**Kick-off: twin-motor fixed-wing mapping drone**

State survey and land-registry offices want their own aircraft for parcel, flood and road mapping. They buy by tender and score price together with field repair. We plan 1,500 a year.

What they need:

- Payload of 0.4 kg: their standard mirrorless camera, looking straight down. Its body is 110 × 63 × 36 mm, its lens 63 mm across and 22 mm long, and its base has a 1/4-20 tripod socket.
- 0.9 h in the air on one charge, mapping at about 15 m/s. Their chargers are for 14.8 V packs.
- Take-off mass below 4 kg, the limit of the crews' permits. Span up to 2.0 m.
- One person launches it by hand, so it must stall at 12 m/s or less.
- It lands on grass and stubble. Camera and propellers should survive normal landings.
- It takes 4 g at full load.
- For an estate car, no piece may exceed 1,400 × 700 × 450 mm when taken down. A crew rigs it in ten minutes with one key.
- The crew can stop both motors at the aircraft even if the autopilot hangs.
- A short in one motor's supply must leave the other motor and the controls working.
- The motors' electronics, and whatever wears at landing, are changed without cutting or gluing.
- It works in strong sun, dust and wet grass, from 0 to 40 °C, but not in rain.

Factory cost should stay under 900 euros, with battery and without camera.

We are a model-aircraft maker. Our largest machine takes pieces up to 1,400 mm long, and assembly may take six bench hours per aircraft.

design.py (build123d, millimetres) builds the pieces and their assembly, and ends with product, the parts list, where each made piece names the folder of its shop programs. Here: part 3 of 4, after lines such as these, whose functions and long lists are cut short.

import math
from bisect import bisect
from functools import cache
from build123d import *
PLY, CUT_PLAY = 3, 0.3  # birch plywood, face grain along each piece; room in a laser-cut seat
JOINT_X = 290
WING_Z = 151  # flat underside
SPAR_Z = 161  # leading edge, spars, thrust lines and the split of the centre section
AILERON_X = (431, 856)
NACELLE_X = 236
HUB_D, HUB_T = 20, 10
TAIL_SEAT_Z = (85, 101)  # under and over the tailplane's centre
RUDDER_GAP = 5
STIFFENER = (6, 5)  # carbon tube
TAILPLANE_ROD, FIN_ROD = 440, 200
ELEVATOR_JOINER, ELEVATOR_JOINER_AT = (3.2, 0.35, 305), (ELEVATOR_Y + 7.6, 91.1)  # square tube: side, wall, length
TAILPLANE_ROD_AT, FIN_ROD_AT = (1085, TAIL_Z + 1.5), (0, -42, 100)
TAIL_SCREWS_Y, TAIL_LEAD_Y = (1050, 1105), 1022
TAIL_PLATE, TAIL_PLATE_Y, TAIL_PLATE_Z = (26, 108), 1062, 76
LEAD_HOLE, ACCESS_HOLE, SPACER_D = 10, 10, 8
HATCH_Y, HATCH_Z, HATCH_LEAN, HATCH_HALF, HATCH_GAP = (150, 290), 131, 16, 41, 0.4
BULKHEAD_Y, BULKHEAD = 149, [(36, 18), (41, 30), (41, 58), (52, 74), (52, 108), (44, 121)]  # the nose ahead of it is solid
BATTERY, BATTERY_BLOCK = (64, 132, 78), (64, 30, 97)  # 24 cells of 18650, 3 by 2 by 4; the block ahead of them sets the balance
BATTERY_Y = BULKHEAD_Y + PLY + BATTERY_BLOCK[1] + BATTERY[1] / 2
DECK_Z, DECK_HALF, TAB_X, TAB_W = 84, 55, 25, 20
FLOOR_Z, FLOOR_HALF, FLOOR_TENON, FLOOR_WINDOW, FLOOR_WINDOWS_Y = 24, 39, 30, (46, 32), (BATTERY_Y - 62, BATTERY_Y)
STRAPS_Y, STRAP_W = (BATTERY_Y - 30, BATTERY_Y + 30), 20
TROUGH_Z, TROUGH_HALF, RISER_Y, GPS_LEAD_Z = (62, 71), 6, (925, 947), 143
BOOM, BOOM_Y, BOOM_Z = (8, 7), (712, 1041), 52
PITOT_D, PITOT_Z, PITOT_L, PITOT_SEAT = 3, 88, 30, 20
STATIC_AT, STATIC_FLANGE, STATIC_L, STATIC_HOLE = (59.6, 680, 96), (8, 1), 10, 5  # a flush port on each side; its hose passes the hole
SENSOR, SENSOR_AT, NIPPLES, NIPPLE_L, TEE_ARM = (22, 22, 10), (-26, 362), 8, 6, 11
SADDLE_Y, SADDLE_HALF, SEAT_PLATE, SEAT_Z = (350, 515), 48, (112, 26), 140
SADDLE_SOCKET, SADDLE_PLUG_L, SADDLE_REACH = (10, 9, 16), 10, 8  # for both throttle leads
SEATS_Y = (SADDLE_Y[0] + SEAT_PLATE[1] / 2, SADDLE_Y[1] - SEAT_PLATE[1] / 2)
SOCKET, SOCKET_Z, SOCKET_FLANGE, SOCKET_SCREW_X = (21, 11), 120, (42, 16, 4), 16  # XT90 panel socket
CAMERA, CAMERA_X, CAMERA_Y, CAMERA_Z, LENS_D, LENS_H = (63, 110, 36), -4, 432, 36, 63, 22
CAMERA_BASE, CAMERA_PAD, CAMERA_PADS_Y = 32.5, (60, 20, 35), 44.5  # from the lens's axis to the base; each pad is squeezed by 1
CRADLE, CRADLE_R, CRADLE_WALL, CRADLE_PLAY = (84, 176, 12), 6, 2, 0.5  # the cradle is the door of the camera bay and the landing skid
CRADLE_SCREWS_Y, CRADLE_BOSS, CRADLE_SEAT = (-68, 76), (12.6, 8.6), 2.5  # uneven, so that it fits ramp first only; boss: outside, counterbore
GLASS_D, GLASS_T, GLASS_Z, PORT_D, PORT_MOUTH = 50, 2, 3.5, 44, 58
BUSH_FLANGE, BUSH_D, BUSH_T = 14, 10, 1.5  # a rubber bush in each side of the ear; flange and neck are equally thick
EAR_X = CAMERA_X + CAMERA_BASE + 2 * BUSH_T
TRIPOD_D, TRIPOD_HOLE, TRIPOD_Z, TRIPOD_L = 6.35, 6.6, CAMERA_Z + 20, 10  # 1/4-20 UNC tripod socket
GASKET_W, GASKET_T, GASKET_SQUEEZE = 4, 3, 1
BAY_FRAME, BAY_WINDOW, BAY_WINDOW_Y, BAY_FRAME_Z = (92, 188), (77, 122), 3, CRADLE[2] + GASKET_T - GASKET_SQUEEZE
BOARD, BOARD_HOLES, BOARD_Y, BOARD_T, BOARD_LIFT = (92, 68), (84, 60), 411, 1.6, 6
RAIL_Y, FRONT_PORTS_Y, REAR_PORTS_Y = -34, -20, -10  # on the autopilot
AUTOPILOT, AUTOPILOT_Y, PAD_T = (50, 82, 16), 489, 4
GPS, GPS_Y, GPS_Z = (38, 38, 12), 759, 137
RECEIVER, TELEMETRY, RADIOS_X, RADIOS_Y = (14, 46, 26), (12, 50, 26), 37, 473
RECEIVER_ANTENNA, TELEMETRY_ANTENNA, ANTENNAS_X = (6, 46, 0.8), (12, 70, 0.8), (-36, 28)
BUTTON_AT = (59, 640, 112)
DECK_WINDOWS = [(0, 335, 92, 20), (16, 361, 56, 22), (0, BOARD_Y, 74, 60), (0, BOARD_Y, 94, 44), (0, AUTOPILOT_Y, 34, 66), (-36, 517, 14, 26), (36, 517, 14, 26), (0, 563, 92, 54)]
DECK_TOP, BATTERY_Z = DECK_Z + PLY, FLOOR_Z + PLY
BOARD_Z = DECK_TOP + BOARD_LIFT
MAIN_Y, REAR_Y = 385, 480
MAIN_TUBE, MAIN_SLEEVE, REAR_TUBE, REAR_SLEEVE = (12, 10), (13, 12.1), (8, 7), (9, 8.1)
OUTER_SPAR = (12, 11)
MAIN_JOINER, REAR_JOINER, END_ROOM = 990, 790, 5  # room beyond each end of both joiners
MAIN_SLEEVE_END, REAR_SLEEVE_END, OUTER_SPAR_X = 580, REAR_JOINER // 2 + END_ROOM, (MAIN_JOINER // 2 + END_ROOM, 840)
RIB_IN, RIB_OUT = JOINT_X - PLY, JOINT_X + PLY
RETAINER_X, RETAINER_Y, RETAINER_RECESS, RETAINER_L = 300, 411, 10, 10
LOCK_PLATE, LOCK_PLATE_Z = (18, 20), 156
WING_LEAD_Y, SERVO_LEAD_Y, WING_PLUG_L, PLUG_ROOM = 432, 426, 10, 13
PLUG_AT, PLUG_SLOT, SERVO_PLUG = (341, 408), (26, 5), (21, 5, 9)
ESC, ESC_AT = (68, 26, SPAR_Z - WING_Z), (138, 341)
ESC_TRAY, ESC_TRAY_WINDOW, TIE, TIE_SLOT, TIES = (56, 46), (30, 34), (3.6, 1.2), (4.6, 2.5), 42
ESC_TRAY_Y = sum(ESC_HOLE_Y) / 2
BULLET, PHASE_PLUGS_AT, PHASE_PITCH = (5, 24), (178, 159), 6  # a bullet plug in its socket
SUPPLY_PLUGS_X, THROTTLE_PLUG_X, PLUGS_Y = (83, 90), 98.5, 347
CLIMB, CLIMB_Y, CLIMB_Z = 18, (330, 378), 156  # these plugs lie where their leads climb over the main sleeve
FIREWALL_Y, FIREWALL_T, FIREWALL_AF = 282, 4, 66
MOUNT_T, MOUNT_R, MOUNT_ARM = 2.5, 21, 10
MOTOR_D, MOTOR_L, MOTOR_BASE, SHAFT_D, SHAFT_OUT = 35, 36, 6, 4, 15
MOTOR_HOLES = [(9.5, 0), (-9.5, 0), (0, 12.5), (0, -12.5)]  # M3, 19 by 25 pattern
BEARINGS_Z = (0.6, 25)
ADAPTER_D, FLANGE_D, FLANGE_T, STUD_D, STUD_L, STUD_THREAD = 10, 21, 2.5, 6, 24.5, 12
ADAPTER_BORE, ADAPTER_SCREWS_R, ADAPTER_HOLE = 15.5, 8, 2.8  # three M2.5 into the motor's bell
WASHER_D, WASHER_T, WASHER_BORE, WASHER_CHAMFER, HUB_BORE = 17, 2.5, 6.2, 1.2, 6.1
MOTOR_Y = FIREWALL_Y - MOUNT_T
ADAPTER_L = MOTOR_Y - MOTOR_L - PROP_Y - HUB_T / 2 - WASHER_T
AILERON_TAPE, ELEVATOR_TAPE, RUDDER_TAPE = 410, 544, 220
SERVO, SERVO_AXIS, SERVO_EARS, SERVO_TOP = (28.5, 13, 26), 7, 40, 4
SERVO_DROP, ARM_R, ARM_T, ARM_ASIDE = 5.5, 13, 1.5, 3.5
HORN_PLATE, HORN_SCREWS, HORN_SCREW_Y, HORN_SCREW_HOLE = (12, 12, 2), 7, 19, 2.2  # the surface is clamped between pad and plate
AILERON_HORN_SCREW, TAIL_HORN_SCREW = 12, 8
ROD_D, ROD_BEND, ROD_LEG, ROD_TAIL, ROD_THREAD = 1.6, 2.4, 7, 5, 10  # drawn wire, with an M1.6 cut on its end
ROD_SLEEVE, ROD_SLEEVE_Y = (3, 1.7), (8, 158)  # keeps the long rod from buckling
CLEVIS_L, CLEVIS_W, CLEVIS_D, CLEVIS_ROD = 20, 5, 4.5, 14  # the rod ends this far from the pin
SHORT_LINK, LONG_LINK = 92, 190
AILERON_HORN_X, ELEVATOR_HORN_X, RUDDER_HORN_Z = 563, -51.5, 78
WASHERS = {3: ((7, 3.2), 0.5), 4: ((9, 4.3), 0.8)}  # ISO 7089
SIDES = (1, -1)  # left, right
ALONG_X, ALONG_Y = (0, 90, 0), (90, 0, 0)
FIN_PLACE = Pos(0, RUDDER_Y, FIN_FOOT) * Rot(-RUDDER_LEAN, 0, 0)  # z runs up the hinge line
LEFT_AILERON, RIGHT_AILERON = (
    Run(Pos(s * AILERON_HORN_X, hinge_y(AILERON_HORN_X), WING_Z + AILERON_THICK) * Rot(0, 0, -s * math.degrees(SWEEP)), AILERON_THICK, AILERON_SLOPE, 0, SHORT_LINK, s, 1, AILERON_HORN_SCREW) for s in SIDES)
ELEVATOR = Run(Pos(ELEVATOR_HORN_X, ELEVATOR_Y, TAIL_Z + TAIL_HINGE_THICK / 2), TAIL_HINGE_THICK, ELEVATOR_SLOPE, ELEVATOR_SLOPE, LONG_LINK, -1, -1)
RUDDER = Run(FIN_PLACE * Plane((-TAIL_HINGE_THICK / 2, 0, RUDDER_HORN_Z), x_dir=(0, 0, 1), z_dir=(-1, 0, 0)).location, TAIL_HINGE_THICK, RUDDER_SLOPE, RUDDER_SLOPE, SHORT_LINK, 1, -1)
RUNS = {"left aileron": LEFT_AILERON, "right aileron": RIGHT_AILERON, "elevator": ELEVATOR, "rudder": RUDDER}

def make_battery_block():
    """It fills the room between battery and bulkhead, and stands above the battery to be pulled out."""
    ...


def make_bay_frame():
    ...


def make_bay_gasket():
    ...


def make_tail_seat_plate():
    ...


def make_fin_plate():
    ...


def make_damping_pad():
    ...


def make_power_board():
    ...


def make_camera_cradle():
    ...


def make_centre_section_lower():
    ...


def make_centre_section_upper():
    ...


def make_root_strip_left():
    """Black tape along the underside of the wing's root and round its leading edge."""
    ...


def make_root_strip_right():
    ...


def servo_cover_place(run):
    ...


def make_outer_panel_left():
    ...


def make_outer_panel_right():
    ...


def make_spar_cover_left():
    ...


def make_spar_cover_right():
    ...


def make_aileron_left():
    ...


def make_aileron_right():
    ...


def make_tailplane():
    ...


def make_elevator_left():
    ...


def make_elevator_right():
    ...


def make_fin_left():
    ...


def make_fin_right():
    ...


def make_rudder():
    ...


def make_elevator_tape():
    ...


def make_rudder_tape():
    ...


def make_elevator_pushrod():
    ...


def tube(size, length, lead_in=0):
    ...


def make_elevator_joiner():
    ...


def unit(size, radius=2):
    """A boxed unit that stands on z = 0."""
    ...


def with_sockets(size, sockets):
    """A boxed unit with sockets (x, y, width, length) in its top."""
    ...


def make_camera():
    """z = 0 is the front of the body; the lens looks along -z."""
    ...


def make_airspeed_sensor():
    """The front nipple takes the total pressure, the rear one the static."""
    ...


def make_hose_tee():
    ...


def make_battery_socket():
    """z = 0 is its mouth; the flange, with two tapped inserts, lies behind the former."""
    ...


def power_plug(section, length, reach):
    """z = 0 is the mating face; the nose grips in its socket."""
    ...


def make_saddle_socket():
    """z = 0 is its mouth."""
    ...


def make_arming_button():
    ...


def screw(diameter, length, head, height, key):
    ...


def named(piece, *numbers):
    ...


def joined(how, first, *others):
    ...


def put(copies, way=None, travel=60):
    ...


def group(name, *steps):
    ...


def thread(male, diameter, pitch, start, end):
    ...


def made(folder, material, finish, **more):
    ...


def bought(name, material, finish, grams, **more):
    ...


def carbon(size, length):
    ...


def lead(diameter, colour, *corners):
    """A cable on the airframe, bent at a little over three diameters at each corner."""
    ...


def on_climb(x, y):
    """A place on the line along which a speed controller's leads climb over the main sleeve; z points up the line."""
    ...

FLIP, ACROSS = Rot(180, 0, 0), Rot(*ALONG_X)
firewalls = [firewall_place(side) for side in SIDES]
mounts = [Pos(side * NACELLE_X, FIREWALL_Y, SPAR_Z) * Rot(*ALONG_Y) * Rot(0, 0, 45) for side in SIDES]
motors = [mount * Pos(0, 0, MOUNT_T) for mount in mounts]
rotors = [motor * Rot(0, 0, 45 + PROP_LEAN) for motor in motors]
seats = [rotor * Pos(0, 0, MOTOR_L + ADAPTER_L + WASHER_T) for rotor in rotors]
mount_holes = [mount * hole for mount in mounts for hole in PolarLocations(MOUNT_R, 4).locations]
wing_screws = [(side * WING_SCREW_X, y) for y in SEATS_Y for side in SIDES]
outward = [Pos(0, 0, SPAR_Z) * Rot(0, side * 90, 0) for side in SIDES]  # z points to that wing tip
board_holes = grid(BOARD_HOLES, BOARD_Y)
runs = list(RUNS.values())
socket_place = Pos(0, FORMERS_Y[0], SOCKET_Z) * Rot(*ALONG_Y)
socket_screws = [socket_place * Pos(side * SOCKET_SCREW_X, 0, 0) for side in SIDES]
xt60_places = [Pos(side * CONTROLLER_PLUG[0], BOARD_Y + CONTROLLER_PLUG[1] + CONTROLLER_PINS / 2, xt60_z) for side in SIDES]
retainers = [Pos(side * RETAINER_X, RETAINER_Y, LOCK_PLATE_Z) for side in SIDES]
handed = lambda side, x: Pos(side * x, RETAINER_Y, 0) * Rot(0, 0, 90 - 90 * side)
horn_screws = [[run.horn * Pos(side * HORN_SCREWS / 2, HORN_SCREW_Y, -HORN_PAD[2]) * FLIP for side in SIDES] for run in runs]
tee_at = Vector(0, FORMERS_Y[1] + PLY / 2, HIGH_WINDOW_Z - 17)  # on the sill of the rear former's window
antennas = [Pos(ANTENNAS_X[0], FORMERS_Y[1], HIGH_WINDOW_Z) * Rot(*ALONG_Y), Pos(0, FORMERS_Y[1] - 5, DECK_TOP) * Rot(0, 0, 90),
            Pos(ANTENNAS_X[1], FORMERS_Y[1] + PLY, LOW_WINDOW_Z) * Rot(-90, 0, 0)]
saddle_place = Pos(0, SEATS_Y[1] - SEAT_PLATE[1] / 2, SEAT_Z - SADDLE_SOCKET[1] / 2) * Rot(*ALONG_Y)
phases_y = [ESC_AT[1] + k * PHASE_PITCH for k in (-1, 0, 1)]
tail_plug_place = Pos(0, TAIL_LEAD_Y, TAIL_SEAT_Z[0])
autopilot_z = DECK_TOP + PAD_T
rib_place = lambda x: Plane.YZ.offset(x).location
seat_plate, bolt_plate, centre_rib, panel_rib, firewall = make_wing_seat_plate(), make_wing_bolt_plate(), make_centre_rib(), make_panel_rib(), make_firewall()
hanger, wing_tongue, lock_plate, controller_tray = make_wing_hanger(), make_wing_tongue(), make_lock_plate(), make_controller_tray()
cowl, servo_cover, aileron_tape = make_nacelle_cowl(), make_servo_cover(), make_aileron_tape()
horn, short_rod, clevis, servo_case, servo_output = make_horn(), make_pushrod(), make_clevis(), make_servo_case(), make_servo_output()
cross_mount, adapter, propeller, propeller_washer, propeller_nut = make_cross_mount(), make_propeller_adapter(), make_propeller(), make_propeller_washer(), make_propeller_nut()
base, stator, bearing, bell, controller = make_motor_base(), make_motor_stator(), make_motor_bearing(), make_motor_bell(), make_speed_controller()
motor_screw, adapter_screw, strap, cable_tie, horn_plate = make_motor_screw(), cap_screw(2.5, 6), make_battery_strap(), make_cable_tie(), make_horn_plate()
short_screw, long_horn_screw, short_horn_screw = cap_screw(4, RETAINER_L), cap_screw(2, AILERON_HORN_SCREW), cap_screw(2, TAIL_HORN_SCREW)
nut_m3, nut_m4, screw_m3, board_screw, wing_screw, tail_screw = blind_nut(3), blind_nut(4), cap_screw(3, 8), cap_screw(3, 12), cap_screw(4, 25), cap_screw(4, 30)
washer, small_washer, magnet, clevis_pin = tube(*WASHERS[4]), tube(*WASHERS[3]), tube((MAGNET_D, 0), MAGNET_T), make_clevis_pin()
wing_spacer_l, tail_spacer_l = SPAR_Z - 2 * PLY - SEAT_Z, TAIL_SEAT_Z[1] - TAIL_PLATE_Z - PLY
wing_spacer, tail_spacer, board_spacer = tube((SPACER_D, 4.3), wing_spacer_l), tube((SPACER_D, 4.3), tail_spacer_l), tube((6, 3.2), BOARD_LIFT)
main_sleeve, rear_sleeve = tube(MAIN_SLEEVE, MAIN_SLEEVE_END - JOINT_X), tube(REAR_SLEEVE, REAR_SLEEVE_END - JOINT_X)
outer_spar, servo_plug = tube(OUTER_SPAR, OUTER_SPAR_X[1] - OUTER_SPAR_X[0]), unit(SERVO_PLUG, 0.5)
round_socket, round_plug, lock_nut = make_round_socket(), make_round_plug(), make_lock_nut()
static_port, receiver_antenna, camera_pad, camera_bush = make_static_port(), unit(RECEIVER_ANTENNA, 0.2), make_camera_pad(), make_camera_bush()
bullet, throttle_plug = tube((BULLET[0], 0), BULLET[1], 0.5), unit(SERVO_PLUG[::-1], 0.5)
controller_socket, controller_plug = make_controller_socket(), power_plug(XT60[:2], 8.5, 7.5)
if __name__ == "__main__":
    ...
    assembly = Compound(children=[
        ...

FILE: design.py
        Pos(0, CAMERA_Y, BAY_FRAME_Z) * make_bay_frame(),  # Bay frame-1
        Pos(0, CAMERA_Y, BAY_FRAME_Z - GASKET_T) * make_bay_gasket(),  # Bay gasket-1
        *[Pos(0, CAMERA_Y + y, BAY_FRAME_Z + PLY) * nut_m4 for y in CRADLE_SCREWS_Y],  # Bay nut
        Pos(0, TAIL_PLATE_Y, TAIL_PLATE_Z) * make_tail_seat_plate(),  # Tail seat plate-1
        Pos(0, BOOM_Y[1], BOOM_Z) * Rot(*ALONG_Y) * tube(BOOM, BOOM_Y[1] - BOOM_Y[0]),  # Boom tube-1
        Pos(CAMERA_X, CAMERA_Y, GLASS_Z) * tube((GLASS_D, 0), GLASS_T),  # Camera window-1
        Pos(0, CAMERA_Y, 0) * make_camera_cradle(),  # Camera cradle-1
        *[Pos(0, CAMERA_Y + y, BAY_FRAME_Z - CRADLE_SEAT) * FLIP * short_screw for y in CRADLE_SCREWS_Y],  # Cradle screw
        *[Pos(CAMERA_X, CAMERA_Y + end * CAMERA_PADS_Y, CRADLE_WALL) * camera_pad for end in SIDES],  # Camera pad
        *[Pos(EAR_X + side * BUSH_T, CAMERA_Y, TRIPOD_Z) * Rot(0, 90 * side, 0) * camera_bush for side in SIDES],  # Camera bush
        Pos(CAMERA_X, CAMERA_Y, CAMERA_Z) * make_camera(),  # Camera-1
        Pos(EAR_X + 2 * BUSH_T, CAMERA_Y, TRIPOD_Z) * ACROSS * screw(TRIPOD_D, TRIPOD_L, 12, 2.5, 4),  # Tripod screw-1
        Pos(0, AUTOPILOT_Y, DECK_TOP) * make_damping_pad(),  # Damping pad-1
        Pos(0, AUTOPILOT_Y, autopilot_z) * with_sockets(AUTOPILOT, [(0, RAIL_Y, 42, 8), *((side * 11, y, 18, 5) for side in SIDES for y in (FRONT_PORTS_Y, REAR_PORTS_Y))]),  # Autopilot-1
        Pos(0, BOARD_Y, BOARD_Z) * make_power_board(),  # Power board-1
        *[Pos(x, y, DECK_TOP) * board_spacer for x, y in board_holes],  # Board spacer
        *[Pos(x, y, BOARD_Z + BOARD_T) * board_screw for x, y in board_holes],  # Board screw, thread lock
        *[Pos(x, y, DECK_Z) * FLIP * nut_m3 for x, y in board_holes],  # Deck nut
        Pos(-RADIOS_X, RADIOS_Y, DECK_TOP) * with_sockets(RECEIVER, [(0, -10, 6, 18)]),  # Receiver-1
        *[place * receiver_antenna for place in antennas[:2]],  # Receiver antenna
        Pos(RADIOS_X, RADIOS_Y, DECK_TOP) * with_sockets(TELEMETRY, [(0, -10, 5, 12)]),  # Telemetry radio-1
        antennas[2] * unit(TELEMETRY_ANTENNA, 0.2),  # Telemetry antenna-1
        Pos(0, GPS_Y, GPS_Z) * unit(GPS, 3),  # GPS receiver-1
        Pos(0, PITOT_L, PITOT_Z) * Rot(*ALONG_Y) * tube((PITOT_D, 2), PITOT_L),  # Pitot tube-1
        *[Pos(side * STATIC_AT[0], *STATIC_AT[1:]) * Rot(0, 90 * side, 0) * static_port for side in SIDES],  # Static port
        Pos(tee_at) * make_hose_tee(),  # Hose tee-1
        Pos(*SENSOR_AT, DECK_TOP) * make_airspeed_sensor(),  # Airspeed sensor-1
        Pos(BUTTON_AT) * ACROSS * make_arming_button(),  # Arming button-1
        Pos(0, BATTERY_Y, BATTERY_Z) * unit(BATTERY, 4),  # Battery-1
        Pos(0, BULKHEAD_Y + PLY + BATTERY_BLOCK[1] / 2, BATTERY_Z) * make_battery_block(),  # Battery block-1
        *[Pos(0, y, FLOOR_Z) * strap for y in STRAPS_Y],  # Battery strap
        socket_place * make_battery_socket(),  # Battery socket-1
        *[place * small_washer for place in socket_screws],  # Socket washer
        *[place * Pos(0, 0, WASHERS[3][1]) * screw_m3 for place in socket_screws],  # Socket screw, thread lock
        socket_place * power_plug(SOCKET, 18, 9),  # Battery plug-1
        *[place * controller_socket for place in xt60_places],  # Controller socket
        *[place * controller_plug for place in xt60_places],  # Controller plug
        saddle_place * make_saddle_socket(),  # Saddle socket-1
        saddle_place * power_plug(SADDLE_SOCKET[:2], SADDLE_PLUG_L, SADDLE_REACH),  # Saddle plug-1
        tail_plug_place * round_socket,  # Tail socket-1
        tail_plug_place * round_plug,  # Tail plug-1
        Location() * make_centre_section_lower(),  # Centre section lower-1
        Location() * make_centre_section_upper(),  # Centre section upper-1
        *[Pos(side * NACELLE_X, 0, SPAR_Z) * cowl for side in SIDES],  # Nacelle cowl
        Location() * make_root_strip_left(),  # Root strip left-1
        Location() * make_root_strip_right(),  # Root strip right-1
        Pos(-JOINT_X, MAIN_Y, SPAR_Z) * ACROSS * tube(MAIN_SLEEVE, 2 * JOINT_X),  # Centre main sleeve-1
        Pos(-JOINT_X, REAR_Y, SPAR_Z) * ACROSS * tube(REAR_SLEEVE, 2 * JOINT_X),  # Centre rear sleeve-1
        Pos(-MAIN_JOINER / 2, MAIN_Y, SPAR_Z) * ACROSS * tube(MAIN_TUBE, MAIN_JOINER, 0.5),  # Main joiner-1
        Pos(-REAR_JOINER / 2, REAR_Y, SPAR_Z) * ACROSS * tube(REAR_TUBE, REAR_JOINER, 0.3),  # Rear joiner-1
        *[rib_place(x) * centre_rib for x in (RIB_IN, -JOINT_X)],  # Centre rib
        *[handed(side, RIB_IN) * Pos(0, 0, SPAR_Z) * wing_tongue for side in SIDES],  # Wing tongue
        *[Pos(0, WING_LEAD_Y, 0) * way * Pos(0, 0, JOINT_X) * round_socket for way in outward],  # Wing socket
        *[Pos(0, y, SPAR_Z - PLY) * bolt_plate for y in SEATS_Y],  # Wing bolt plate
        *[Pos(x, y, SEAT_Z + PLY) * wing_spacer for x, y in wing_screws],  # Wing spacer
        *[Pos(x, y, SPAR_Z) * washer for x, y in wing_screws],  # Wing washer
        *[Pos(x, y, SPAR_Z + WASHERS[4][1]) * wing_screw for x, y in wing_screws],  # Wing screw
        *[Pos(x, y, SEAT_Z) * FLIP * nut_m4 for x, y in wing_screws],  # Wing nut
        *[Pos(side * ESC_AT[0], ESC_AT[1], WING_Z) * controller for side in SIDES],  # Speed controller
        *[Pos(side * ESC_AT[0], ESC_TRAY_Y, SPAR_Z) * controller_tray for side in SIDES],  # Controller tray
        *[Pos(side * ESC_AT[0] + end * TIES / 2, ESC_AT[1], WING_Z) * cable_tie for side in SIDES for end in SIDES],  # Cable tie
        *[on_climb(side * x, PLUGS_Y) * bullet for side in SIDES for x in SUPPLY_PLUGS_X],  # Supply plug
        *[on_climb(side * THROTTLE_PLUG_X, PLUGS_Y) * throttle_plug for side in SIDES],  # Throttle plug
        *[Pos(side * PHASE_PLUGS_AT[0], y, PHASE_PLUGS_AT[1]) * Rot(0, 90 * side, 0) * bullet for side in SIDES for y in phases_y],  # Phase plug
        *[place * firewall for place in firewalls],  # Firewall
        *[hole * Pos(0, 0, -FIREWALL_T) * FLIP * nut_m3 for hole in mount_holes],  # Firewall nut
        *[mount * cross_mount for mount in mounts],  # Cross mount
        *[hole * Pos(0, 0, MOUNT_T) * screw_m3 for hole in mount_holes],  # Mount screw, thread lock
        *[mount * Pos(x, y, 0) * FLIP * motor_screw for mount in mounts for x, y in MOTOR_HOLES],  # Motor screw, thread lock
        *[motor * base for motor in motors],  # Motor base
        *[motor * stator for motor in motors],  # Motor stator
        *[motor * Pos(0, 0, z) * bearing for motor in motors for z in BEARINGS_Z],  # Motor bearing
        *[rotor * bell for rotor in rotors],  # Motor rotor
        *[rotor * Pos(0, 0, MOTOR_L) * adapter for rotor in rotors],  # Propeller adapter
        *[rotor * hole * Pos(0, 0, MOTOR_L + FLANGE_T) * adapter_screw for rotor in rotors for hole in PolarLocations(ADAPTER_SCREWS_R, 3).locations],  # Adapter screw, thread lock
        *[seat * Pos(0, 0, HUB_T / 2) * propeller for seat in seats],  # Propeller
        *[seat * face * propeller_washer for face in (Pos(0, 0, HUB_T), FLIP) for seat in seats],  # Propeller washer

        *[seat * Pos(0, 0, HUB_T + WASHER_T) * propeller_nut for seat in seats],  # Propeller nut
        Location() * make_outer_panel_left(),  # Outer panel left-1
        Location() * make_outer_panel_right(),  # Outer panel right-1
        Location() * make_spar_cover_left(),  # Spar cover left-1
        Location() * make_spar_cover_right(),  # Spar cover right-1
        *[rib_place(x) * panel_rib for x in (JOINT_X, -RIB_OUT)],  # Panel rib
        *[Pos(0, MAIN_Y, 0) * way * Pos(0, 0, JOINT_X) * main_sleeve for way in outward],  # Panel main sleeve
        *[Pos(0, REAR_Y, 0) * way * Pos(0, 0, JOINT_X) * rear_sleeve for way in outward],  # Panel rear sleeve
        *[Pos(0, MAIN_Y, 0) * way * Pos(0, 0, OUTER_SPAR_X[0]) * outer_spar for way in outward],  # Outer spar
        *[handed(side, RIB_OUT) * Pos(LOCK_PLATE[0] / 2, 0, LOCK_PLATE_Z) * lock_plate for side in SIDES],  # Lock plate
        *[place * Pos(0, 0, PLY) * nut_m4 for place in retainers],  # Retainer nut
        *[place * FLIP * washer for place in retainers],  # Retainer washer
        *[place * FLIP * Pos(0, 0, WASHERS[4][1]) * short_screw for place in retainers],  # Retainer screw
        *[Pos(0, WING_LEAD_Y, 0) * way * Pos(0, 0, JOINT_X) * round_plug for way in outward],  # Wing plug
        *[Pos(side * PLUG_AT[0], PLUG_AT[1], WING_Z + 5) * servo_plug for side in SIDES],  # Servo plug
        *[servo_cover_place(run) * servo_cover for run in runs[:2]],  # Servo cover
        Location() * make_aileron_left(),  # Aileron left-1
        Location() * make_aileron_right(),  # Aileron right-1
        *[run.tape * Pos(run.hand * (sum(AILERON_X) / 2 - AILERON_HORN_X), 0, 0) * aileron_tape for run in runs[:2]],  # Aileron tape
        Location() * make_tailplane(),  # Tailplane-1
        Pos(-TAILPLANE_ROD / 2, *TAILPLANE_ROD_AT) * ACROSS * tube(STIFFENER, TAILPLANE_ROD),  # Tailplane stiffener-1
        Location() * make_elevator_left(),  # Elevator left-1
        Location() * make_elevator_right(),  # Elevator right-1
        Pos(0, *ELEVATOR_JOINER_AT) * make_elevator_joiner(),  # Elevator joiner-1
        ELEVATOR.tape * Pos(-ELEVATOR_HORN_X, 0, 0) * make_elevator_tape(),  # Elevator tape-1
        Location() * make_fin_left(),  # Fin left-1
        Location() * make_fin_right(),  # Fin right-1
        FIN_PLACE * Pos(FIN_ROD_AT) * Pos(0, 0, -FIN_ROD / 2) * tube(STIFFENER, FIN_ROD),  # Fin stiffener-1
        Pos(0, TAIL_PLATE_Y, TAIL_SEAT_Z[1]) * make_fin_plate(),  # Fin plate-1
        Location() * make_rudder(),  # Rudder-1
        RUDDER.tape * Pos(RUDDER_GAP + 6 + RUDDER_TAPE / 2 - RUDDER_HORN_Z, 0, 0) * make_rudder_tape(),  # Rudder tape-1
        *[Pos(0, y, TAIL_SEAT_Z[1] + PLY) * nut_m4 for y in TAIL_SCREWS_Y],  # Fin nut
        *[Pos(0, y, TAIL_PLATE_Z + PLY) * tail_spacer for y in TAIL_SCREWS_Y],  # Tail spacer
        *[Pos(0, y, TAIL_PLATE_Z) * FLIP * washer for y in TAIL_SCREWS_Y],  # Tail washer
        *[Pos(0, y, TAIL_PLATE_Z - WASHERS[4][1]) * FLIP * tail_screw for y in TAIL_SCREWS_Y],  # Tail screw
        *[run.case * servo_case for run in runs],  # Servo case
        *[run.arm * servo_output for run in runs],  # Servo output
        *[run.horn * horn for run in runs],  # Horn
        *[run.plate * horn_plate for run in runs],  # Horn plate
        *[place * long_horn_screw for pair in horn_screws[:2] for place in pair],  # Aileron horn screw, thread lock
        *[place * short_horn_screw for pair in horn_screws[2:] for place in pair],  # Tail horn screw, thread lock
        *[run.rod * short_rod for run in (LEFT_AILERON, RIGHT_AILERON, RUDDER)],  # Pushrod
        ELEVATOR.rod * make_elevator_pushrod(),  # Elevator pushrod-1
        ELEVATOR.rod * Pos(0, ROD_SLEEVE_Y[1], 0) * Rot(*ALONG_Y) * tube(ROD_SLEEVE, ROD_SLEEVE_Y[1] - ROD_SLEEVE_Y[0]),  # Pushrod sleeve-1
        *[run.clevis * Pos(0, -CLEVIS_L, 0) * Rot(*ALONG_Y) * lock_nut for run in runs],  # Lock nut
        *[run.clevis * clevis for run in runs],  # Clevis
        *[run.clevis * clevis_pin for run in runs],  # Clevis pin
    ])

    WHITE, RED, GREY, DARK = "#eeeae0 foam", "#d3261a paint", "#2e3640 paint", "#23262b paint"
    MOTOR = "brushless outrunner motor 2814, 800 KV, 14.8 V, 32 A, 470 W, shaft 4, bell tapped for an adapter, sensorless"
    SERVO_NAME = "digital servo 17 g, metal gears, potentiometer, 5 V, 0.3 N m"
    ROUND_SOCKET, ROUND_PLUG = (bought(f"round {half}, 3 poles, keyed, 5 A", "PA6 and brass", "black plastic", 1) for half in ("socket", "plug"))
    ply = lambda folder, finish="plywood": made(folder, "plywood", finish)
    blind = lambda d, pitch, grams: bought(f"pronged blind nut M{d} for 3 mm plywood", "mild steel", "zinc steel", grams, threads=[thread(False, d, pitch, (0, 0, 0.2 - PLY), (0, 0, 1.2))])
    spacer = lambda outside, bore, length: bought(f"aluminium spacer {outside} x {bore} x {length}", "aluminium", "aluminium", round(math.pi / 4 * (outside ** 2 - bore ** 2) * length * 0.0027, 1))
    nylon_screw = lambda length: bought(f"nylon socket screw M4 x {length}", "PA6", "black plastic", round(0.15 + 0.012 * length, 1), threads=[thread(True, 4, 0.7, (0, 0, 0), (0, 0, -length))])
    rod_thread = lambda link: [thread(True, ROD_D, 0.35, (0, link - CLEVIS_ROD - ROD_THREAD, 0), (0, link - CLEVIS_ROD, 0))]
    ROOT_TAPE = bought("black cloth tape 25 wide, 310 long", "fabric", "black fabric", 2)
    BULLET_PAIR = bought("gold bullet plug and socket 3.5 mm in insulating sleeves, 45 A", "PA6 and brass", "black plastic", 1.6)
    SERVO_PAIR = bought("servo plug and socket, 3 pins at 2.54, keyed, with lock clip", "PA6", "black plastic", 1)

    pieces = {
        "Fuselage left": made("fuselage_left", "foam", WHITE),
        "Fuselage right": made("fuselage_right", "foam", WHITE),
        "Belly skin": made("belly_skin", "ASA", "#15161a plastic"),
        "Hatch": made("hatch", "foam", RED),
        "Hatch tongue": ply("hatch_tongue"),
        "Magnet": {"bought": "MAGNET 8x3"},
        "Hatch strap": bought("self-adhesive hook-and-loop pull tab 30 x 60 with its patch", "fabric", "black fabric", 1),
        "GPS cover": made("gps_cover", "ASA", "#15161a plastic"),
        "Deck": ply("deck"),
        "Front former": ply("front_former"),
        "Rear former": ply("rear_former"),
        "Battery floor": ply("battery_floor"),
        "Battery bulkhead": ply("battery_bulkhead"),
        "Wing seat plate": ply("wing_seat_plate"),
        "Wing hanger": ply("wing_hanger"),
        "Bay frame": ply("bay_frame"),
        "Bay gasket": made("bay_gasket", "foam", "dark grey foam"),
        "Bay nut": blind(4, 0.7, 1.2),
        "Tail seat plate": ply("tail_seat_plate"),
        "Boom tube": carbon(BOOM, BOOM_Y[1] - BOOM_Y[0]),
        "Camera window": bought(f"coated glass window {GLASS_D} x {GLASS_T}", "glass", "clear", 9.8),
        "Camera cradle": made("camera_cradle", "ASA", "#15161a plastic"),
        "Cradle screw": nylon_screw(RETAINER_L),
        "Camera pad": made("camera_pad", "foam", "dark grey foam"),
        "Camera bush": bought(f"flanged rubber bush {TRIPOD_HOLE} x {BUSH_D}, flange {BUSH_FLANGE}", "rubber", "black rubber", 0.3),
        "Camera": bought("mirrorless mapping camera 24 MP with 20 mm lens and its own battery, isolated trigger input, read out by Wi-Fi", "magnesium and glass", "black plastic", 352,
                         threads=[thread(False, TRIPOD_D, 1.27, (CAMERA_BASE, 0, TRIPOD_Z - CAMERA_Z), (CAMERA_BASE - 7, 0, TRIPOD_Z - CAMERA_Z))]),
        "Tripod screw": bought(f"camera screw 1/4-20 x {TRIPOD_L}, low head, with locking patch", "stainless steel", "stainless steel", 3, threads=[thread(True, TRIPOD_D, 1.27, (0, 0, 0), (0, 0, -TRIPOD_L))]),
        "Damping pad": made("damping_pad", "foam", "dark grey foam"),
        "Autopilot": bought("autopilot 5 V 2 W with gyros, barometer, memory card and servo rail", "plastic case", "black plastic", 38),
        "Power board": made("power_board", "FR4", "green"),
        "Board spacer": spacer(6, 3.2, BOARD_LIFT),
        "Board screw, thread lock": {"bought": "ISO4762 M3x12"},
        "Deck nut": blind(3, 0.5, 0.7),
        "Receiver": bought("radio receiver 2.4 GHz, 5 V 0.5 W", "plastic case", "black plastic", 15),
        "Receiver antenna": bought("self-adhesive dipole antenna 2.4 GHz with coaxial lead", "FR4", "black plastic", 0.5),
        "Telemetry radio": bought("telemetry radio 915 MHz, 5 V 0.5 W", "plastic case", "grey plastic", 18),
        "Telemetry antenna": bought("self-adhesive dipole antenna 915 MHz with coaxial lead", "FR4", "black plastic", 1.3),
        "GPS receiver": bought("satellite receiver with compass, 5 V 0.4 W", "plastic case", "black plastic", 22),
        "Pitot tube": bought(f"nylon pitot tube {PITOT_D} x {PITOT_L}", "PA6", "white plastic", 0.1),
        "Static port": bought(f"flanged static port {STATIC_FLANGE[0]} with hose barb {PITOT_D} x {STATIC_L}, bore 1", "POM", "white plastic", 0.2),
        "Hose tee": bought("hose tee 3 mm", "PC", "white plastic", 0.3),
        "Airspeed sensor": bought("airspeed sensor with a barometer on its static port, 5 V 0.1 W", "plastic case", "grey plastic", 5),
        "Arming button": bought("arming and motor stop button, latching, two poles, 8 mm", "plastic", "red plastic", 3),
        "Battery": bought("lithium-ion battery 4S6P 18650, 14.8 V 15.6 Ah, with 80 A fuse, protection, thermistor and balance lead", "lithium-ion", "blue plastic", 1300),
        "Battery block": made("battery_block", "foam", "dark grey foam"),
        "Battery strap": bought("hook-and-loop strap 20 x 350 with buckle and non-slip lining", "fabric", "black fabric", 5),
        "Battery socket": bought("XT90 panel socket with M3 inserts, 90 A", "PA6 and brass", "yellow plastic", 10,
                                 threads=[thread(False, 3, 0.5, (side * SOCKET_SCREW_X, 0, -PLY), (side * SOCKET_SCREW_X, 0, -PLY - SOCKET_FLANGE[2])) for side in SIDES]),
        "Socket washer": {"bought": "ISO7089 M3"},
        "Socket screw, thread lock": {"bought": "ISO4762 M3x8"},
        "Battery plug": bought("XT90 anti-spark plug, 90 A", "PA6 and brass", "yellow plastic", 8),
        "Controller socket": bought("XT60 board socket, 60 A", "PA6 and brass", "yellow plastic", 3.4),
        "Controller plug": bought("XT60 plug, 60 A", "PA6 and brass", "yellow plastic", 3.4),
        "Saddle socket": bought("wire-to-wire socket, 4 poles at 3.0, keyed, 5 A", "PA6 and brass", "black plastic", 1),
        "Saddle plug": bought("wire-to-wire plug, 4 poles at 3.0, keyed, with latch, 5 A", "PA6 and brass", "black plastic", 0.8),
        "Tail socket": ROUND_SOCKET,
        "Tail plug": ROUND_PLUG,
        "Centre section lower": made("centre_section_lower", "foam", RED),
        "Centre section upper": made("centre_section_upper", "foam", RED),
        "Nacelle cowl": made("nacelle_cowl", "foam", RED),
        "Root strip left": ROOT_TAPE,
        "Root strip right": ROOT_TAPE,
        "Centre main sleeve": carbon(MAIN_SLEEVE, 2 * JOINT_X),
        "Centre rear sleeve": carbon(REAR_SLEEVE, 2 * JOINT_X),
        "Main joiner": carbon(MAIN_TUBE, MAIN_JOINER),
        "Rear joiner": carbon(REAR_TUBE, REAR_JOINER),
        "Centre rib": ply("centre_rib", RED),
        "Wing tongue": ply("wing_tongue"),
        "Retainer nut": blind(4, 0.7, 1.2),
        "Wing socket": ROUND_SOCKET,
        "Wing bolt plate": ply("wing_bolt_plate"),
        "Wing spacer": spacer(SPACER_D, 4.3, wing_spacer_l),
        "Wing washer": {"bought": "ISO7089 M4"},
        "Wing screw": nylon_screw(25),
        "Wing nut": blind(4, 0.7, 1.2),
        "Speed controller": bought("brushless speed controller 40 A, 14.8 V, with brake", "circuit board in heat-shrink", "black plastic", 42),
        "Controller tray": ply("controller_tray"),
        "Cable tie": bought("releasable cable tie 3.6 x 140, heat-stabilised, for bundles to 35", "PA6", "black plastic", 0.7),
        "Supply plug": BULLET_PAIR,
        "Throttle plug": SERVO_PAIR,
        "Phase plug": BULLET_PAIR,
        "Firewall": ply("firewall"),
        "Firewall nut": blind(3, 0.5, 0.7),
        "Cross mount": made("cross_mount", "aluminium 6061-T6", "black anodised"),
        "Mount screw, thread lock": {"bought": "ISO4762 M3x8"},
        "Motor screw, thread lock": {"bought": "ISO10642 M3x8"},
        "Motor base": bought(MOTOR, "aluminium", "black anodised", 16, threads=[thread(False, 3, 0.5, (x, y, 0), (x, y, MOTOR_BASE)) for x, y in MOTOR_HOLES]),
        "Motor stator": bought(MOTOR, "copper on silicon steel", "copper", 48),
        "Motor bearing": bought(MOTOR, "bearing steel", "steel", 1),
        "Motor rotor": bought(MOTOR, "aluminium and steel", "black anodised", 44,
                              threads=[thread(False, 2.5, 0.45, hole.position + (0, 0, MOTOR_L), hole.position + (0, 0, MOTOR_L - 4)) for hole in PolarLocations(ADAPTER_SCREWS_R, 3).locations]),
        "Propeller adapter": made("propeller_adapter", "aluminium 7075-T6", "black anodised", threads=[thread(True, STUD_D, 1, (0, 0, ADAPTER_L + STUD_L - STUD_THREAD), (0, 0, ADAPTER_L + STUD_L))]),
        "Adapter screw, thread lock": {"bought": "ISO4762 M2.5x6"},
        "Propeller": bought("beech propeller 10 x 6 inch, two blades, varnished and balanced", "beech", "beech", 12.2),
        "Propeller washer": made("propeller_washer", "aluminium 6061-T6", "black anodised"),
        "Propeller nut": {"bought": "ISO7040 M6", "finish": "blackened steel"},
        "Outer panel left": made("outer_panel_left", "foam", WHITE),
        "Outer panel right": made("outer_panel_right", "foam", WHITE),
        "Spar cover left": made("spar_cover_left", "foam", WHITE),
        "Spar cover right": made("spar_cover_right", "foam", WHITE),
        "Panel rib": ply("panel_rib", "#eeeae0 paint"),
        "Panel main sleeve": carbon(MAIN_SLEEVE, MAIN_SLEEVE_END - JOINT_X),
        "Panel rear sleeve": carbon(REAR_SLEEVE, REAR_SLEEVE_END - JOINT_X),
        "Outer spar": carbon(OUTER_SPAR, OUTER_SPAR_X[1] - OUTER_SPAR_X[0]),
        "Lock plate": ply("lock_plate"),
        "Retainer washer": {"bought": "ISO7089 M4"},
        "Retainer screw": nylon_screw(RETAINER_L),
        "Wing plug": ROUND_PLUG,
        "Servo plug": SERVO_PAIR,
        "Servo cover": made("servo_cover", "ABS", "#e4e0d4 plastic"),
        "Aileron left": made("aileron_left", "foam", DARK),
        "Aileron right": made("aileron_right", "foam", DARK),
        "Aileron tape": made("aileron_tape", "PET", "clear", flexible=True),
        "Tailplane": made("tailplane", "foam", RED),
        "Tailplane stiffener": carbon(STIFFENER, TAILPLANE_ROD),
        "Elevator left": made("elevator_left", "foam", DARK),
        "Elevator right": made("elevator_right", "foam", DARK),
        "Elevator joiner": bought("square aluminium tube 3.2 x 0.35, 305 long", "aluminium", "aluminium", 3.3),
        "Elevator tape": made("elevator_tape", "PET", "clear", flexible=True),
        "Fin left": made("fin_left", "foam", GREY),
        "Fin right": made("fin_right", "foam", GREY),
        "Fin stiffener": carbon(STIFFENER, FIN_ROD),
        "Fin plate": ply("fin_plate"),
        "Rudder": made("rudder", "foam", GREY),
        "Rudder tape": made("rudder_tape", "PET", "clear", flexible=True),
        "Fin nut": blind(4, 0.7, 1.2),
        "Tail spacer": spacer(SPACER_D, 4.3, tail_spacer_l),
        "Tail washer": {"bought": "ISO7089 M4"},
        "Tail screw": nylon_screw(30),
        "Servo case": bought(SERVO_NAME, "PA6", "black plastic", 16),
        "Servo output": bought(SERVO_NAME, "brass and POM", "white plastic", 1),
        "Horn": made("horn", "PA6", "white plastic"),
        "Horn plate": made("horn_plate", "aluminium 6061-T6", "black anodised", threads=[thread(False, 2, 0.4, (side * HORN_SCREWS / 2, 0, 0), (side * HORN_SCREWS / 2, 0, HORN_PLATE[2])) for side in SIDES]),
        "Aileron horn screw, thread lock": {"bought": f"ISO4762 M2x{AILERON_HORN_SCREW}"},
        "Tail horn screw, thread lock": {"bought": f"ISO4762 M2x{TAIL_HORN_SCREW}"},
        "Pushrod": made("pushrod", "stainless steel 304", "stainless steel", threads=rod_thread(SHORT_LINK)),
        "Elevator pushrod": made("elevator_pushrod", "stainless steel 304", "stainless steel", threads=rod_thread(LONG_LINK)),
        "Pushrod sleeve": carbon(ROD_SLEEVE, ROD_SLEEVE_Y[1] - ROD_SLEEVE_Y[0]),
        "Clevis": bought("nylon clevis M1.6", "PA6", "white plastic", 0.4, threads=[thread(False, ROD_D, 0.35, (0, -CLEVIS_L, 0), (0, -10, 0))]),
        "Lock nut": bought("hexagon nut M1.6", "mild steel", "zinc steel", 0.1, threads=[thread(False, ROD_D, 0.35, (0, 0, 0), (0, 0, 1.3))]),
        "Clevis pin": bought("snap-on clevis pin 1.6 with keeper clip", "PA6", "white plastic", 0.1, flexible=True),
    }

    UPWARD, DOWNWARD, LEFT, RIGHT, FORE, AFT = (0, 0, 1), (0, 0, -1), (1, 0, 0), (-1, 0, 0), (0, -1, 0), (0, 1, 0)
    HALVES, LOWER, UPPER = ("Fuselage left-1", "Fuselage right-1"), "Centre section lower-1", "Centre section upper-1"
    WINGS = [(1, "left", 1), (2, "right", -1)]
    SURFACES = {  # moving copies, what they hang on, hinge tape, pushrod, throw
        "left aileron": (["Aileron left-1"], "Outer panel left-1", "Aileron tape-1", "Pushrod-1", 20),
        "right aileron": (["Aileron right-1"], "Outer panel right-1", "Aileron tape-2", "Pushrod-2", 20),
        "elevator": (["Elevator right-1", "Elevator left-1", "Elevator joiner-1"], "Tailplane-1", "Elevator tape-1", "Elevator pushrod-1", 20),
        "rudder": (["Rudder-1"], "Fin right-1", "Rudder tape-1", "Pushrod-3", 25),
    }
    four = lambda n: range(4 * n - 3, 4 * n + 1)
    horn_screw_pair = lambda n: named("Aileron horn screw, thread lock", 2 * n - 1, 2 * n) if n < 3 else named("Tail horn screw, thread lock", 2 * n - 5, 2 * n - 4)
    bodies, joints, loops, drives = {"frame": []}, [], [], []

    # Blind nuts are pressed in by their prongs and then glued; the prongs aren't drawn
    # Plugs hold by their contact springs
    joins = [
        *joined("glue", HALVES[0], HALVES[1], "Magnet-1", "Arming button-1", "Static port-1"),
        *joined("glue", HALVES[1], "Magnet-2", "Static port-2", "Servo case-3"),
        *[[half, copy, "glue"] for half in HALVES for copy in ("Belly skin-1", "GPS cover-1", "Deck-1", "Front former-1", "Rear former-1", "Battery floor-1", *named("Wing seat plate", 1, 2),
                                                               "Battery bulkhead-1", "Tail seat plate-1", "GPS receiver-1", "Boom tube-1", "Bay frame-1", "Pitot tube-1")],
        *joined("glue", "Hatch-1", "Hatch tongue-1", "Hatch strap-1", *named("Magnet", 3, 4)), ["Magnet-1", "Magnet-3", "magnet"], ["Magnet-2", "Magnet-4", "magnet"],
        *joined("glue", "Deck-1", "Front former-1", "Rear former-1", "Receiver-1", "Telemetry radio-1", "Airspeed sensor-1", "Receiver antenna-2", *named("Deck nut", *four(1))),
        *joined("glue", "Rear former-1", "Receiver antenna-1", "Telemetry antenna-1", "Hose tee-1"),
        *[[f"Wing hanger-{n}", copy, "glue"] for n in four(1) for copy in ("Deck-1", f"Wing seat plate-{2 - n % 2}")],
        *joined("glue", "Battery floor-1", "Battery bulkhead-1", "Front former-1"), ["Battery block-1", "Battery floor-1", "rests"],
        *joined("glue", "Bay frame-1", "Bay gasket-1", *named("Bay nut", 1, 2)), *joined("glue", "Camera cradle-1", "Camera window-1", *named("Camera pad", 1, 2)),
        *joined("glue", "Damping pad-1", "Deck-1", "Autopilot-1"),
        ["Battery socket-1", "Battery plug-1", "press"], ["Wing seat plate-2", "Saddle socket-1", "glue"], ["Saddle socket-1", "Saddle plug-1", "press"],
        ["Tail seat plate-1", "Tail socket-1", "glue"], ["Tail socket-1", "Tail plug-1", "press"], ["Elevator pushrod-1", "Pushrod sleeve-1", "glue"],
        *[[strap_copy, held, "tie"] for strap_copy in named("Battery strap", 1, 2) for held in ("Battery-1", "Battery floor-1")],
        *[[f"Wing seat plate-{(n + 1) // 2}", f"Wing nut-{n}", "glue"] for n in four(1)],
        *joined("glue", LOWER, UPPER, "Centre main sleeve-1", "Centre rear sleeve-1", *named("Wing bolt plate", 1, 2), *named("Wing spacer", *four(1)), "Root strip left-1", "Root strip right-1"),
        *joined("glue", UPPER, "Centre main sleeve-1", "Centre rear sleeve-1"),
        *joined("glue", "Tailplane-1", "Tailplane stiffener-1", *named("Tail spacer", 1, 2)), *joined("glue", "Elevator joiner-1", "Elevator left-1", "Elevator right-1"),
        *joined("glue", "Fin right-1", "Fin left-1", "Fin stiffener-1", "Fin plate-1", "Servo case-4"), ["Fin left-1", "Fin plate-1", "glue"], *joined("glue", "Fin plate-1", *named("Fin nut", 1, 2)),
    ]

    for n, side_name, side in WINGS:
        panel, cover = f"Outer panel {side_name}-1", f"Spar cover {side_name}-1"
        joins += [
            *joined("glue", LOWER, f"Nacelle cowl-{n}", f"Firewall-{n}", f"Centre rib-{n}", f"Controller tray-{n}", f"Wing tongue-{n}"), [f"Nacelle cowl-{n}", f"Firewall-{n}", "glue"],
            *joined("glue", f"Centre rib-{n}", UPPER, f"Wing socket-{n}", "Centre main sleeve-1", "Centre rear sleeve-1"), [f"Centre rib-{n}", f"Wing tongue-{n}", "glue"],
            *joined("glue", f"Firewall-{n}", *named("Firewall nut", *four(n))),
            *joined("glue", panel, cover, f"Panel rib-{n}", f"Panel main sleeve-{n}", f"Panel rear sleeve-{n}", f"Outer spar-{n}", f"Servo case-{n}", f"Servo cover-{n}"),
            *joined("glue", f"Panel main sleeve-{n}", f"Outer spar-{n}", f"Panel rib-{n}"), *joined("glue", f"Panel rib-{n}", f"Panel rear sleeve-{n}", f"Lock plate-{n}"),
            *joined("glue", f"Lock plate-{n}", cover, f"Retainer nut-{n}"), [f"Wing socket-{n}", f"Wing plug-{n}", "press"],
            *[[tie, f"{held}-{n}", "tie"] for tie in named("Cable tie", 2 * n - 1, 2 * n) for held in ("Speed controller", "Controller tray")],
            [cover, f"Servo plug-{n}", "glue"], ["Power board-1", f"Controller socket-{n}", "solder"], [f"Controller socket-{n}", f"Controller plug-{n}", "press"],
        ]
        name = f"{side_name} propeller"
        bodies[name] = [*(f"{piece}-{n}" for piece in ("Motor rotor", "Propeller adapter", "Propeller", "Propeller nut")), *named("Propeller washer", n, n + 2),
                        *named("Adapter screw, thread lock", *range(3 * n - 2, 3 * n + 1))]
        joints.append({"name": name, "type": "hinge", "on": "frame", "moves": name, "at": [side * NACELLE_X, MOTOR_Y - MOTOR_L / 2, SPAR_Z], "axis": FORE})
        drives.append({"joint": name, "by": [f"Motor stator-{n}", f"Motor rotor-{n}"], "rated": 0.28, "peak": 0.38, "speed": 60000})

    for n, (name, run) in enumerate(RUNS.items(), 1):
        moving, fixed, tape, rod, throw = SURFACES[name]
        axis = run.way(1, 0, 0)
        bodies |= {name: [*moving, f"Horn-{n}", f"Horn plate-{n}", *horn_screw_pair(n)], f"{name} servo arm": [f"Servo output-{n}"], f"{name} pushrod": [rod, f"Lock nut-{n}", f"Clevis-{n}", f"Clevis pin-{n}"]}
        joins += [[moving[0], f"Horn-{n}", "glue"], [moving[0], f"Horn plate-{n}", "glue"], [f"Clevis-{n}", f"Clevis pin-{n}", "snap"]]
        joins += joined("glue", tape, fixed, *moving[:2])
        joints += [
            {"name": name, "type": "hinge", "on": "frame", "moves": name, "at": run.point(0, 0, 0), "axis": axis, "range": [-throw, throw], "flexes": tape},
            {"name": f"{name} servo", "type": "hinge", "on": "frame", "moves": f"{name} servo arm", "at": tuple(run.arm.position), "axis": axis},
            {"name": f"{name} pushrod", "type": "hinge", "on": f"{name} servo arm", "moves": f"{name} pushrod", "at": tuple(run.rod.position), "axis": axis},
        ]
        loops.append({"between": [f"{name} pushrod", name], "at": tuple(run.clevis.position), "axis": axis})
        gearing = (run.clevis.position - run.place.position).length / ARM_R
        drives.append({"joint": name, "by": [f"Servo case-{n}", f"Servo output-{n}"], "rated": round(0.1 * gearing, 2), "peak": round(0.3 * gearing, 2), "speed": round(460 / gearing)})
    bodies["elevator pushrod"].append("Pushrod sleeve-1")

    def linkage(n, name):
        """The Z-bend is threaded through the servo's arm; the clevis, screwed along the rod, sets the neutral."""
        run, rod = RUNS[name], SURFACES[name][3]
        aft = tuple((run.clevis.position - run.rod.position).normalized())
        sleeve = [put("Pushrod sleeve-1", aft, LONG_LINK)] if run is ELEVATOR else []
        return [{"put": [rod], "in_place": "threaded"}, *sleeve, put(f"Lock nut-{n}", aft, 15), put(f"Clevis-{n}", aft, 15)]

    def horned(n, name):
        inward = (RUNS[name].horn * Pos(0, 0, 1)).position - RUNS[name].horn.position
        return [put(f"Horn-{n}", -inward, 20), put(f"Horn plate-{n}", inward, 20), put(horn_screw_pair(n), -inward, 20)]

    def pinned(n, name):
        return put(f"Clevis pin-{n}", RUNS[name].way(RUNS[name].hand, 0, 0), 8)

    order = [
        put(HALVES[0]),
        *[group(f"{end} wing seat", put(f"Wing seat plate-{n}"), put(named("Wing nut", 2 * n - 1, 2 * n), DOWNWARD, 10)) for n, end in ((1, "front"), (2, "rear"))],
        # The board and the battery's socket are soldered to their two leads on the bench, and go on the frame together
        group("board", put("Power board-1"), put(named("Controller socket", 1, 2), UPWARD, 20)),
        group("frame", put("Deck-1"), put(named("Deck nut", *four(1)), DOWNWARD, 10), put("Airspeed sensor-1", UPWARD, 20),
              put("Front former-1", FORE, 10), put("Rear former-1", AFT, 10), put("Battery floor-1", FORE, 10), put("Battery bulkhead-1", FORE, 10),
              put(named("Board spacer", *four(1)), UPWARD, 20), put("@board", UPWARD, 20), put(named("Board screw, thread lock", *four(1)), UPWARD, 20),
              put("Battery socket-1", AFT, 20), put(named("Socket washer", 1, 2), FORE, 20), put(named("Socket screw, thread lock", 1, 2), FORE, 20),
              put(named("Wing hanger", 1, 2), LEFT, 20), put("@front wing seat", RIGHT, 20), put("@rear wing seat", RIGHT, 20), put(named("Wing hanger", 3, 4), RIGHT, 20),
              put("Saddle socket-1", DOWNWARD, 10), put("Receiver antenna-2", UPWARD, 20), put(["Receiver antenna-1", "Hose tee-1"], FORE, 20), put("Telemetry antenna-1", AFT, 20)),
        put("@frame", RIGHT, 100),
        group("bay frame", put("Bay frame-1"), put(named("Bay nut", 1, 2), UPWARD, 10)),
        group("tail seat", put("Tail seat plate-1"), put("Tail socket-1", UPWARD, 20)),
        *[put(f"@{name}", RIGHT, 100) for name in ("bay frame", "tail seat")],
        put(["GPS receiver-1", "Boom tube-1", "Pitot tube-1"], RIGHT, 100),
        put(["Arming button-1", "Static port-1"], LEFT, 30),
        # While the hull lies open, the button is wired to the saddle's socket, the tail leads are laid, and all hoses are pushed on and tested
        # for leaks. The loop in each static hose lets the halves lie side by side, and later lets a port be drawn out with its hose
        group("right half", put(HALVES[1]), put("Static port-2", RIGHT, 30)),
        put("@right half", RIGHT, 100),
        put(named("Magnet", 1, 2), UPWARD, 100),
        put("Belly skin-1", DOWNWARD, 100), put("Bay gasket-1", DOWNWARD, 30),
        put("GPS cover-1", UPWARD),
        # Radios and autopilot are plugged in, and all the electronics come out again, through the opening under the wing
        {"put": ["Receiver-1", "Telemetry radio-1"], "path": [[0, 0, 22], [0, -20, 0], [0, 0, 100]]},
        group("autopilot", put("Damping pad-1"), put("Autopilot-1", UPWARD, 20)),
        {"put": ["@autopilot"], "path": [[0, 0, 22], [0, -50, 0], [0, 0, 100]]},
        group("camera", put("Camera cradle-1"), put(["Camera window-1", *named("Camera pad", 1, 2)], UPWARD, 70), put("Camera bush-1", LEFT, 15), put("Camera bush-2", RIGHT, 15),
              put("Camera-1", UPWARD, 90), put("Tripod screw-1", LEFT, 15)),
        put("@camera", DOWNWARD, 100), put(named("Cradle screw", 1, 2), DOWNWARD, 20),
        put(["Servo case-3", "Servo output-3"], RIGHT, 50), *linkage(3, "elevator"),
        group("elevator", put("Elevator right-1"), put("Elevator joiner-1", DOWNWARD, 20), put("Elevator left-1", UPWARD, 20), *horned(3, "elevator")),
        group("tailplane", put("Tailplane-1"), put("Tailplane stiffener-1", UPWARD, 20), put(named("Tail spacer", 1, 2), UPWARD, 40),
              put("@elevator", AFT), put("Elevator tape-1", UPWARD, 20)),
        # The rudder's lead has 100 of slack: its plug, led down through fin and tailplane, is pushed in by hand before they are set down
        put("Tail plug-1", UPWARD, 30), put("@tailplane", UPWARD), pinned(3, "elevator"),
        group("fin plate", put("Fin plate-1"), put(named("Fin nut", 1, 2), UPWARD, 10)),
        group("rudder", put("Rudder-1"), *horned(4, "rudder")),
        group("fin", put("Fin right-1"), put("Fin stiffener-1", LEFT, 20), put("Fin left-1", LEFT, 20), put("@fin plate", DOWNWARD, 20),
              put(["Servo case-4", "Servo output-4"], LEFT, 30), *linkage(4, "rudder"),
              put("@rudder", RUDDER.way(0, 1, 0)), put("Rudder tape-1", RIGHT, 20), pinned(4, "rudder")),
        put("@fin", UPWARD),
        put(named("Tail washer", 1, 2), DOWNWARD), put(named("Tail screw", 1, 2), DOWNWARD, 80),
        *[group(f"{side_name} firewall", put(f"Firewall-{n}"), put(named("Firewall nut", *four(n)), AFT, 10)) for n, side_name, side in WINGS],
        *[group(f"{side_name} centre rib", put(f"Centre rib-{n}"), put([f"Wing tongue-{n}", f"Wing socket-{n}"], (-side, 0, 0), 30)) for n, side_name, side in WINGS],
        *[group(f"{side_name} motor", put([f"Motor base-{n}", f"Motor stator-{n}", f"Motor rotor-{n}", *named("Motor bearing", 2 * n - 1, 2 * n)]), put(f"Cross mount-{n}", AFT, 20),
                put(named("Motor screw, thread lock", *four(n)), AFT, 20)) for n, side_name, side in WINGS],
        # Controllers, motors, plugs and all leads are laid into the open lower shell and tested; the upper shell and the cowls go on last.
        # To change a controller, its ties are released, and it is drawn down out of its pocket with its plugs
        *[group(f"{side_name} controller", put(f"Controller tray-{n}"), put(f"Speed controller-{n}", DOWNWARD, 20), {"put": named("Cable tie", 2 * n - 1, 2 * n), "in_place": "threaded"})
          for n, side_name, side in WINGS],
        group("centre section", put(LOWER), put(named("Wing spacer", *four(1)), UPWARD, 30),
              put([*named("Wing bolt plate", 1, 2), "Centre main sleeve-1", "Centre rear sleeve-1"], UPWARD, 30),
              *[put(f"@{side_name} {part}", UPWARD) for part in ("firewall", "controller") for n, side_name, side in WINGS],
              put("@left centre rib", LEFT, 20), put("@right centre rib", RIGHT, 20),
              put("@left motor", FORE), put("@right motor", FORE), put(named("Mount screw, thread lock", *range(1, 9)), FORE),
              put([*named("Supply plug", *four(1)), *named("Throttle plug", 1, 2), *named("Phase plug", *range(1, 7))], UPWARD, 30),
              put(UPPER, UPWARD), put(named("Nacelle cowl", 1, 2), UPWARD), put(["Root strip left-1", "Root strip right-1"], FORE, 300)),
        # The centre section's leads have 150 of slack, and are plugged in while it is held over its saddle
        put(named("Controller plug", 1, 2), UPWARD), {"put": ["Saddle plug-1"], "path": [[0, -15, 0], [0, 0, 60]]},
        put("@centre section", UPWARD, 100),
        put(named("Wing washer", *four(1)), UPWARD), put(named("Wing screw", *four(1)), UPWARD),
        put(["Main joiner-1", "Rear joiner-1"], LEFT, 820),  # all sleeves are bonded while they sit on waxed joiners, and so lie in line
        # Each panel's plug hangs on 100 of loose lead, and is pushed in by hand before the panel slides home over it
        put("Wing plug-1", LEFT, 20), put("Wing plug-2", RIGHT, 20),
    ]
    for n, side_name, side in WINGS:
        name = f"{side_name} aileron"
        order += [
            group(name, put(f"Aileron {side_name}-1"), *horned(n, name)),
            group(f"{side_name} lock", put(f"Lock plate-{n}"), put(f"Retainer nut-{n}", UPWARD, 10)),
            group(f"{side_name} spar", put(f"Panel main sleeve-{n}"), put(f"Outer spar-{n}", (side, 0, 0), 90)),
            group(f"{side_name} panel", put(f"Outer panel {side_name}-1"), put(f"@{side_name} spar", DOWNWARD, 30),
                  put(f"Panel rear sleeve-{n}", DOWNWARD, 30), put([f"Servo case-{n}", f"Servo output-{n}"], DOWNWARD, 30), put(f"Spar cover {side_name}-1", DOWNWARD, 30),
                  put(f"@{side_name} lock", (-side, 0, 0), 30), put(f"Panel rib-{n}", (-side, 0, 0), 20), put([f"Servo plug-{n}", f"Servo cover-{n}"], DOWNWARD, 30), *linkage(n, name),
                  put(f"@{name}", RUNS[name].way(0, 1, 0), 80), put(f"Aileron tape-{n}", UPWARD, 20), pinned(n, name)),
            put(f"@{side_name} panel", (side, 0, 0), 230),
            put(f"Retainer washer-{n}", DOWNWARD, 20), put(f"Retainer screw-{n}", DOWNWARD, 20),  # its tip pins the tongue; six turns back free the panel, and it stays in its nut
        ]
    order += [
        # The battery is held by its sides at the finger notches, set down, and slid back against the front former; its block then goes in ahead of it
        # The straps lie open in the floor before it goes in, and are only closed here
        {"put": ["Battery-1"], "path": [[0, sum(HATCH_Y) / 2 + 1 - BATTERY_Y, 0], [0, 0, 180]]}, {"put": named("Battery strap", 1, 2), "in_place": "threaded"},
        put("Battery block-1", UPWARD, 140),
        {"put": ["Battery plug-1"], "path": [[0, -35, 0], [0, 0, 100]]},
        group("hatch", put("Hatch-1"), put(["Hatch tongue-1", *named("Magnet", 3, 4)], DOWNWARD, 10), put("Hatch strap-1", RIGHT, 30)),
        {"put": ["@hatch"], "turn": {"at": [0, HATCH_Y[0], HATCH_Z + 20], "axis": LEFT, "angle": 30}, "from": [0, 0.8, 0.6], "travel": 40},
        put(named("Propeller adapter", 1, 2), FORE, 30), put(named("Adapter screw, thread lock", *range(1, 7)), FORE, 50), put(named("Propeller washer", 3, 4), FORE, 30),
        *[put(named(piece, 1, 2), FORE, 30) for piece in ("Propeller", "Propeller washer", "Propeller nut")],
    ]

    on_board = lambda x, y: (x, BOARD_Y + y, BOARD_Z + BOARD_T)
    over_board = lambda x, y, z: (x, BOARD_Y + y, z)
    port = lambda x, y, height: [(x, AUTOPILOT_Y + y, height), (x, AUTOPILOT_Y + y, autopilot_z + AUTOPILOT[2] - 4)]
    down_y = DECK_WINDOWS[-1][1]  # leads pass the deck here
    tail_way = lambda x: [(x, down_y, sum(TROUGH_Z) / 2), (x, down_y, 126), *port(x, RAIL_Y, 126)]
    nipple = lambda end, z=DECK_TOP + SENSOR[2] + NIPPLE_L: (SENSOR_AT[0], SENSOR_AT[1] + end * NIPPLES / 2, z)
    radio_port = lambda side, size, z=None: (side * RADIOS_X, RADIOS_Y - 10, z or DECK_TOP + size[2] - 4)
    feeds = [(place * Pos(0, 0, RECEIVER_ANTENNA[2])).position for place in antennas]
    coax = lambda *corners: lead(1.2, "black", *corners)
    servo_foot = lambda run, along, across=0: (run.case * Pos(along, across, -SERVO_TOP - SERVO[2])).position

    elevator_foot, rudder_foot, trough_z = servo_foot(ELEVATOR, 14), servo_foot(RUDDER, 19), sum(TROUGH_Z) / 2
    over_spar, saddle_z = on_climb(0, CLIMB_Y[1]).position.Z, saddle_place.position.Z

    # Rails
    #   14.8 V, 64 A peak: battery with its 80 A fuse, XT90 plug (the hard isolation), 12 AWG to the power board; from there a 50 A fuse
    #   (Eaton 1025HC50, at 64 % with a motor's 32 A), an XT60 and 14 AWG to each speed controller, so that a short in one leaves the other
    #   motor and both 5 V rails alive. The supply plugs at the controller are of opposite sex, and can't be crossed.
    #   5 V, 5 A, fused: servo converter on the power board, through a 10 A plug to two positions of the autopilot's servo rail.
    #   5 V, 1.5 A, fused, 0.7 A drawn: second converter for autopilot, sensors and radios, with the battery's volts and amps in one six-core lead.
    #   The camera runs on its own battery; its lead is only the trigger.
    # Drives
    #   Each motor: three 14 AWG phases, each with a plug, from its speed controller, which senses the rotor by back-EMF and brakes by shorting them;
    #   its throttle lead (signal and ground) comes from the servo rail by way of the arming button, the saddle plug and the throttle plug.
    #   Each aileron servo: servo rail, wing socket and plug, servo plug. Elevator servo: servo rail, along the tail boom. Rudder servo: the same,
    #   through the tail socket and plug.
    # Sensors and radios, each fed by its autopilot port: satellite receiver, airspeed sensor, receiver with two antennas at right angles,
    # telemetry radio with an upright one; its lead has four cores: 5 V, transmit, receive and ground.
    # The arming button lies behind the wing, far from the propellers. Its two poles break both throttle leads, whatever the autopilot does:
    # the controllers then shut their bridges, and the servos stay live.
    # Air data: silicone hoses 4 x 2 lead from the pitot tube, and through the tee from both static ports, to the airspeed sensor and its
    # barometer, so that neither reads the cabin's air.
    # The plugs on tail servos, board and autopilot, and the slack that lets wing, fin, battery, camera, controllers and motors be taken off aren't drawn
    battery_end, battery_top = BATTERY_Y - BATTERY[1] / 2 + 10, BATTERY_Z + BATTERY[2]
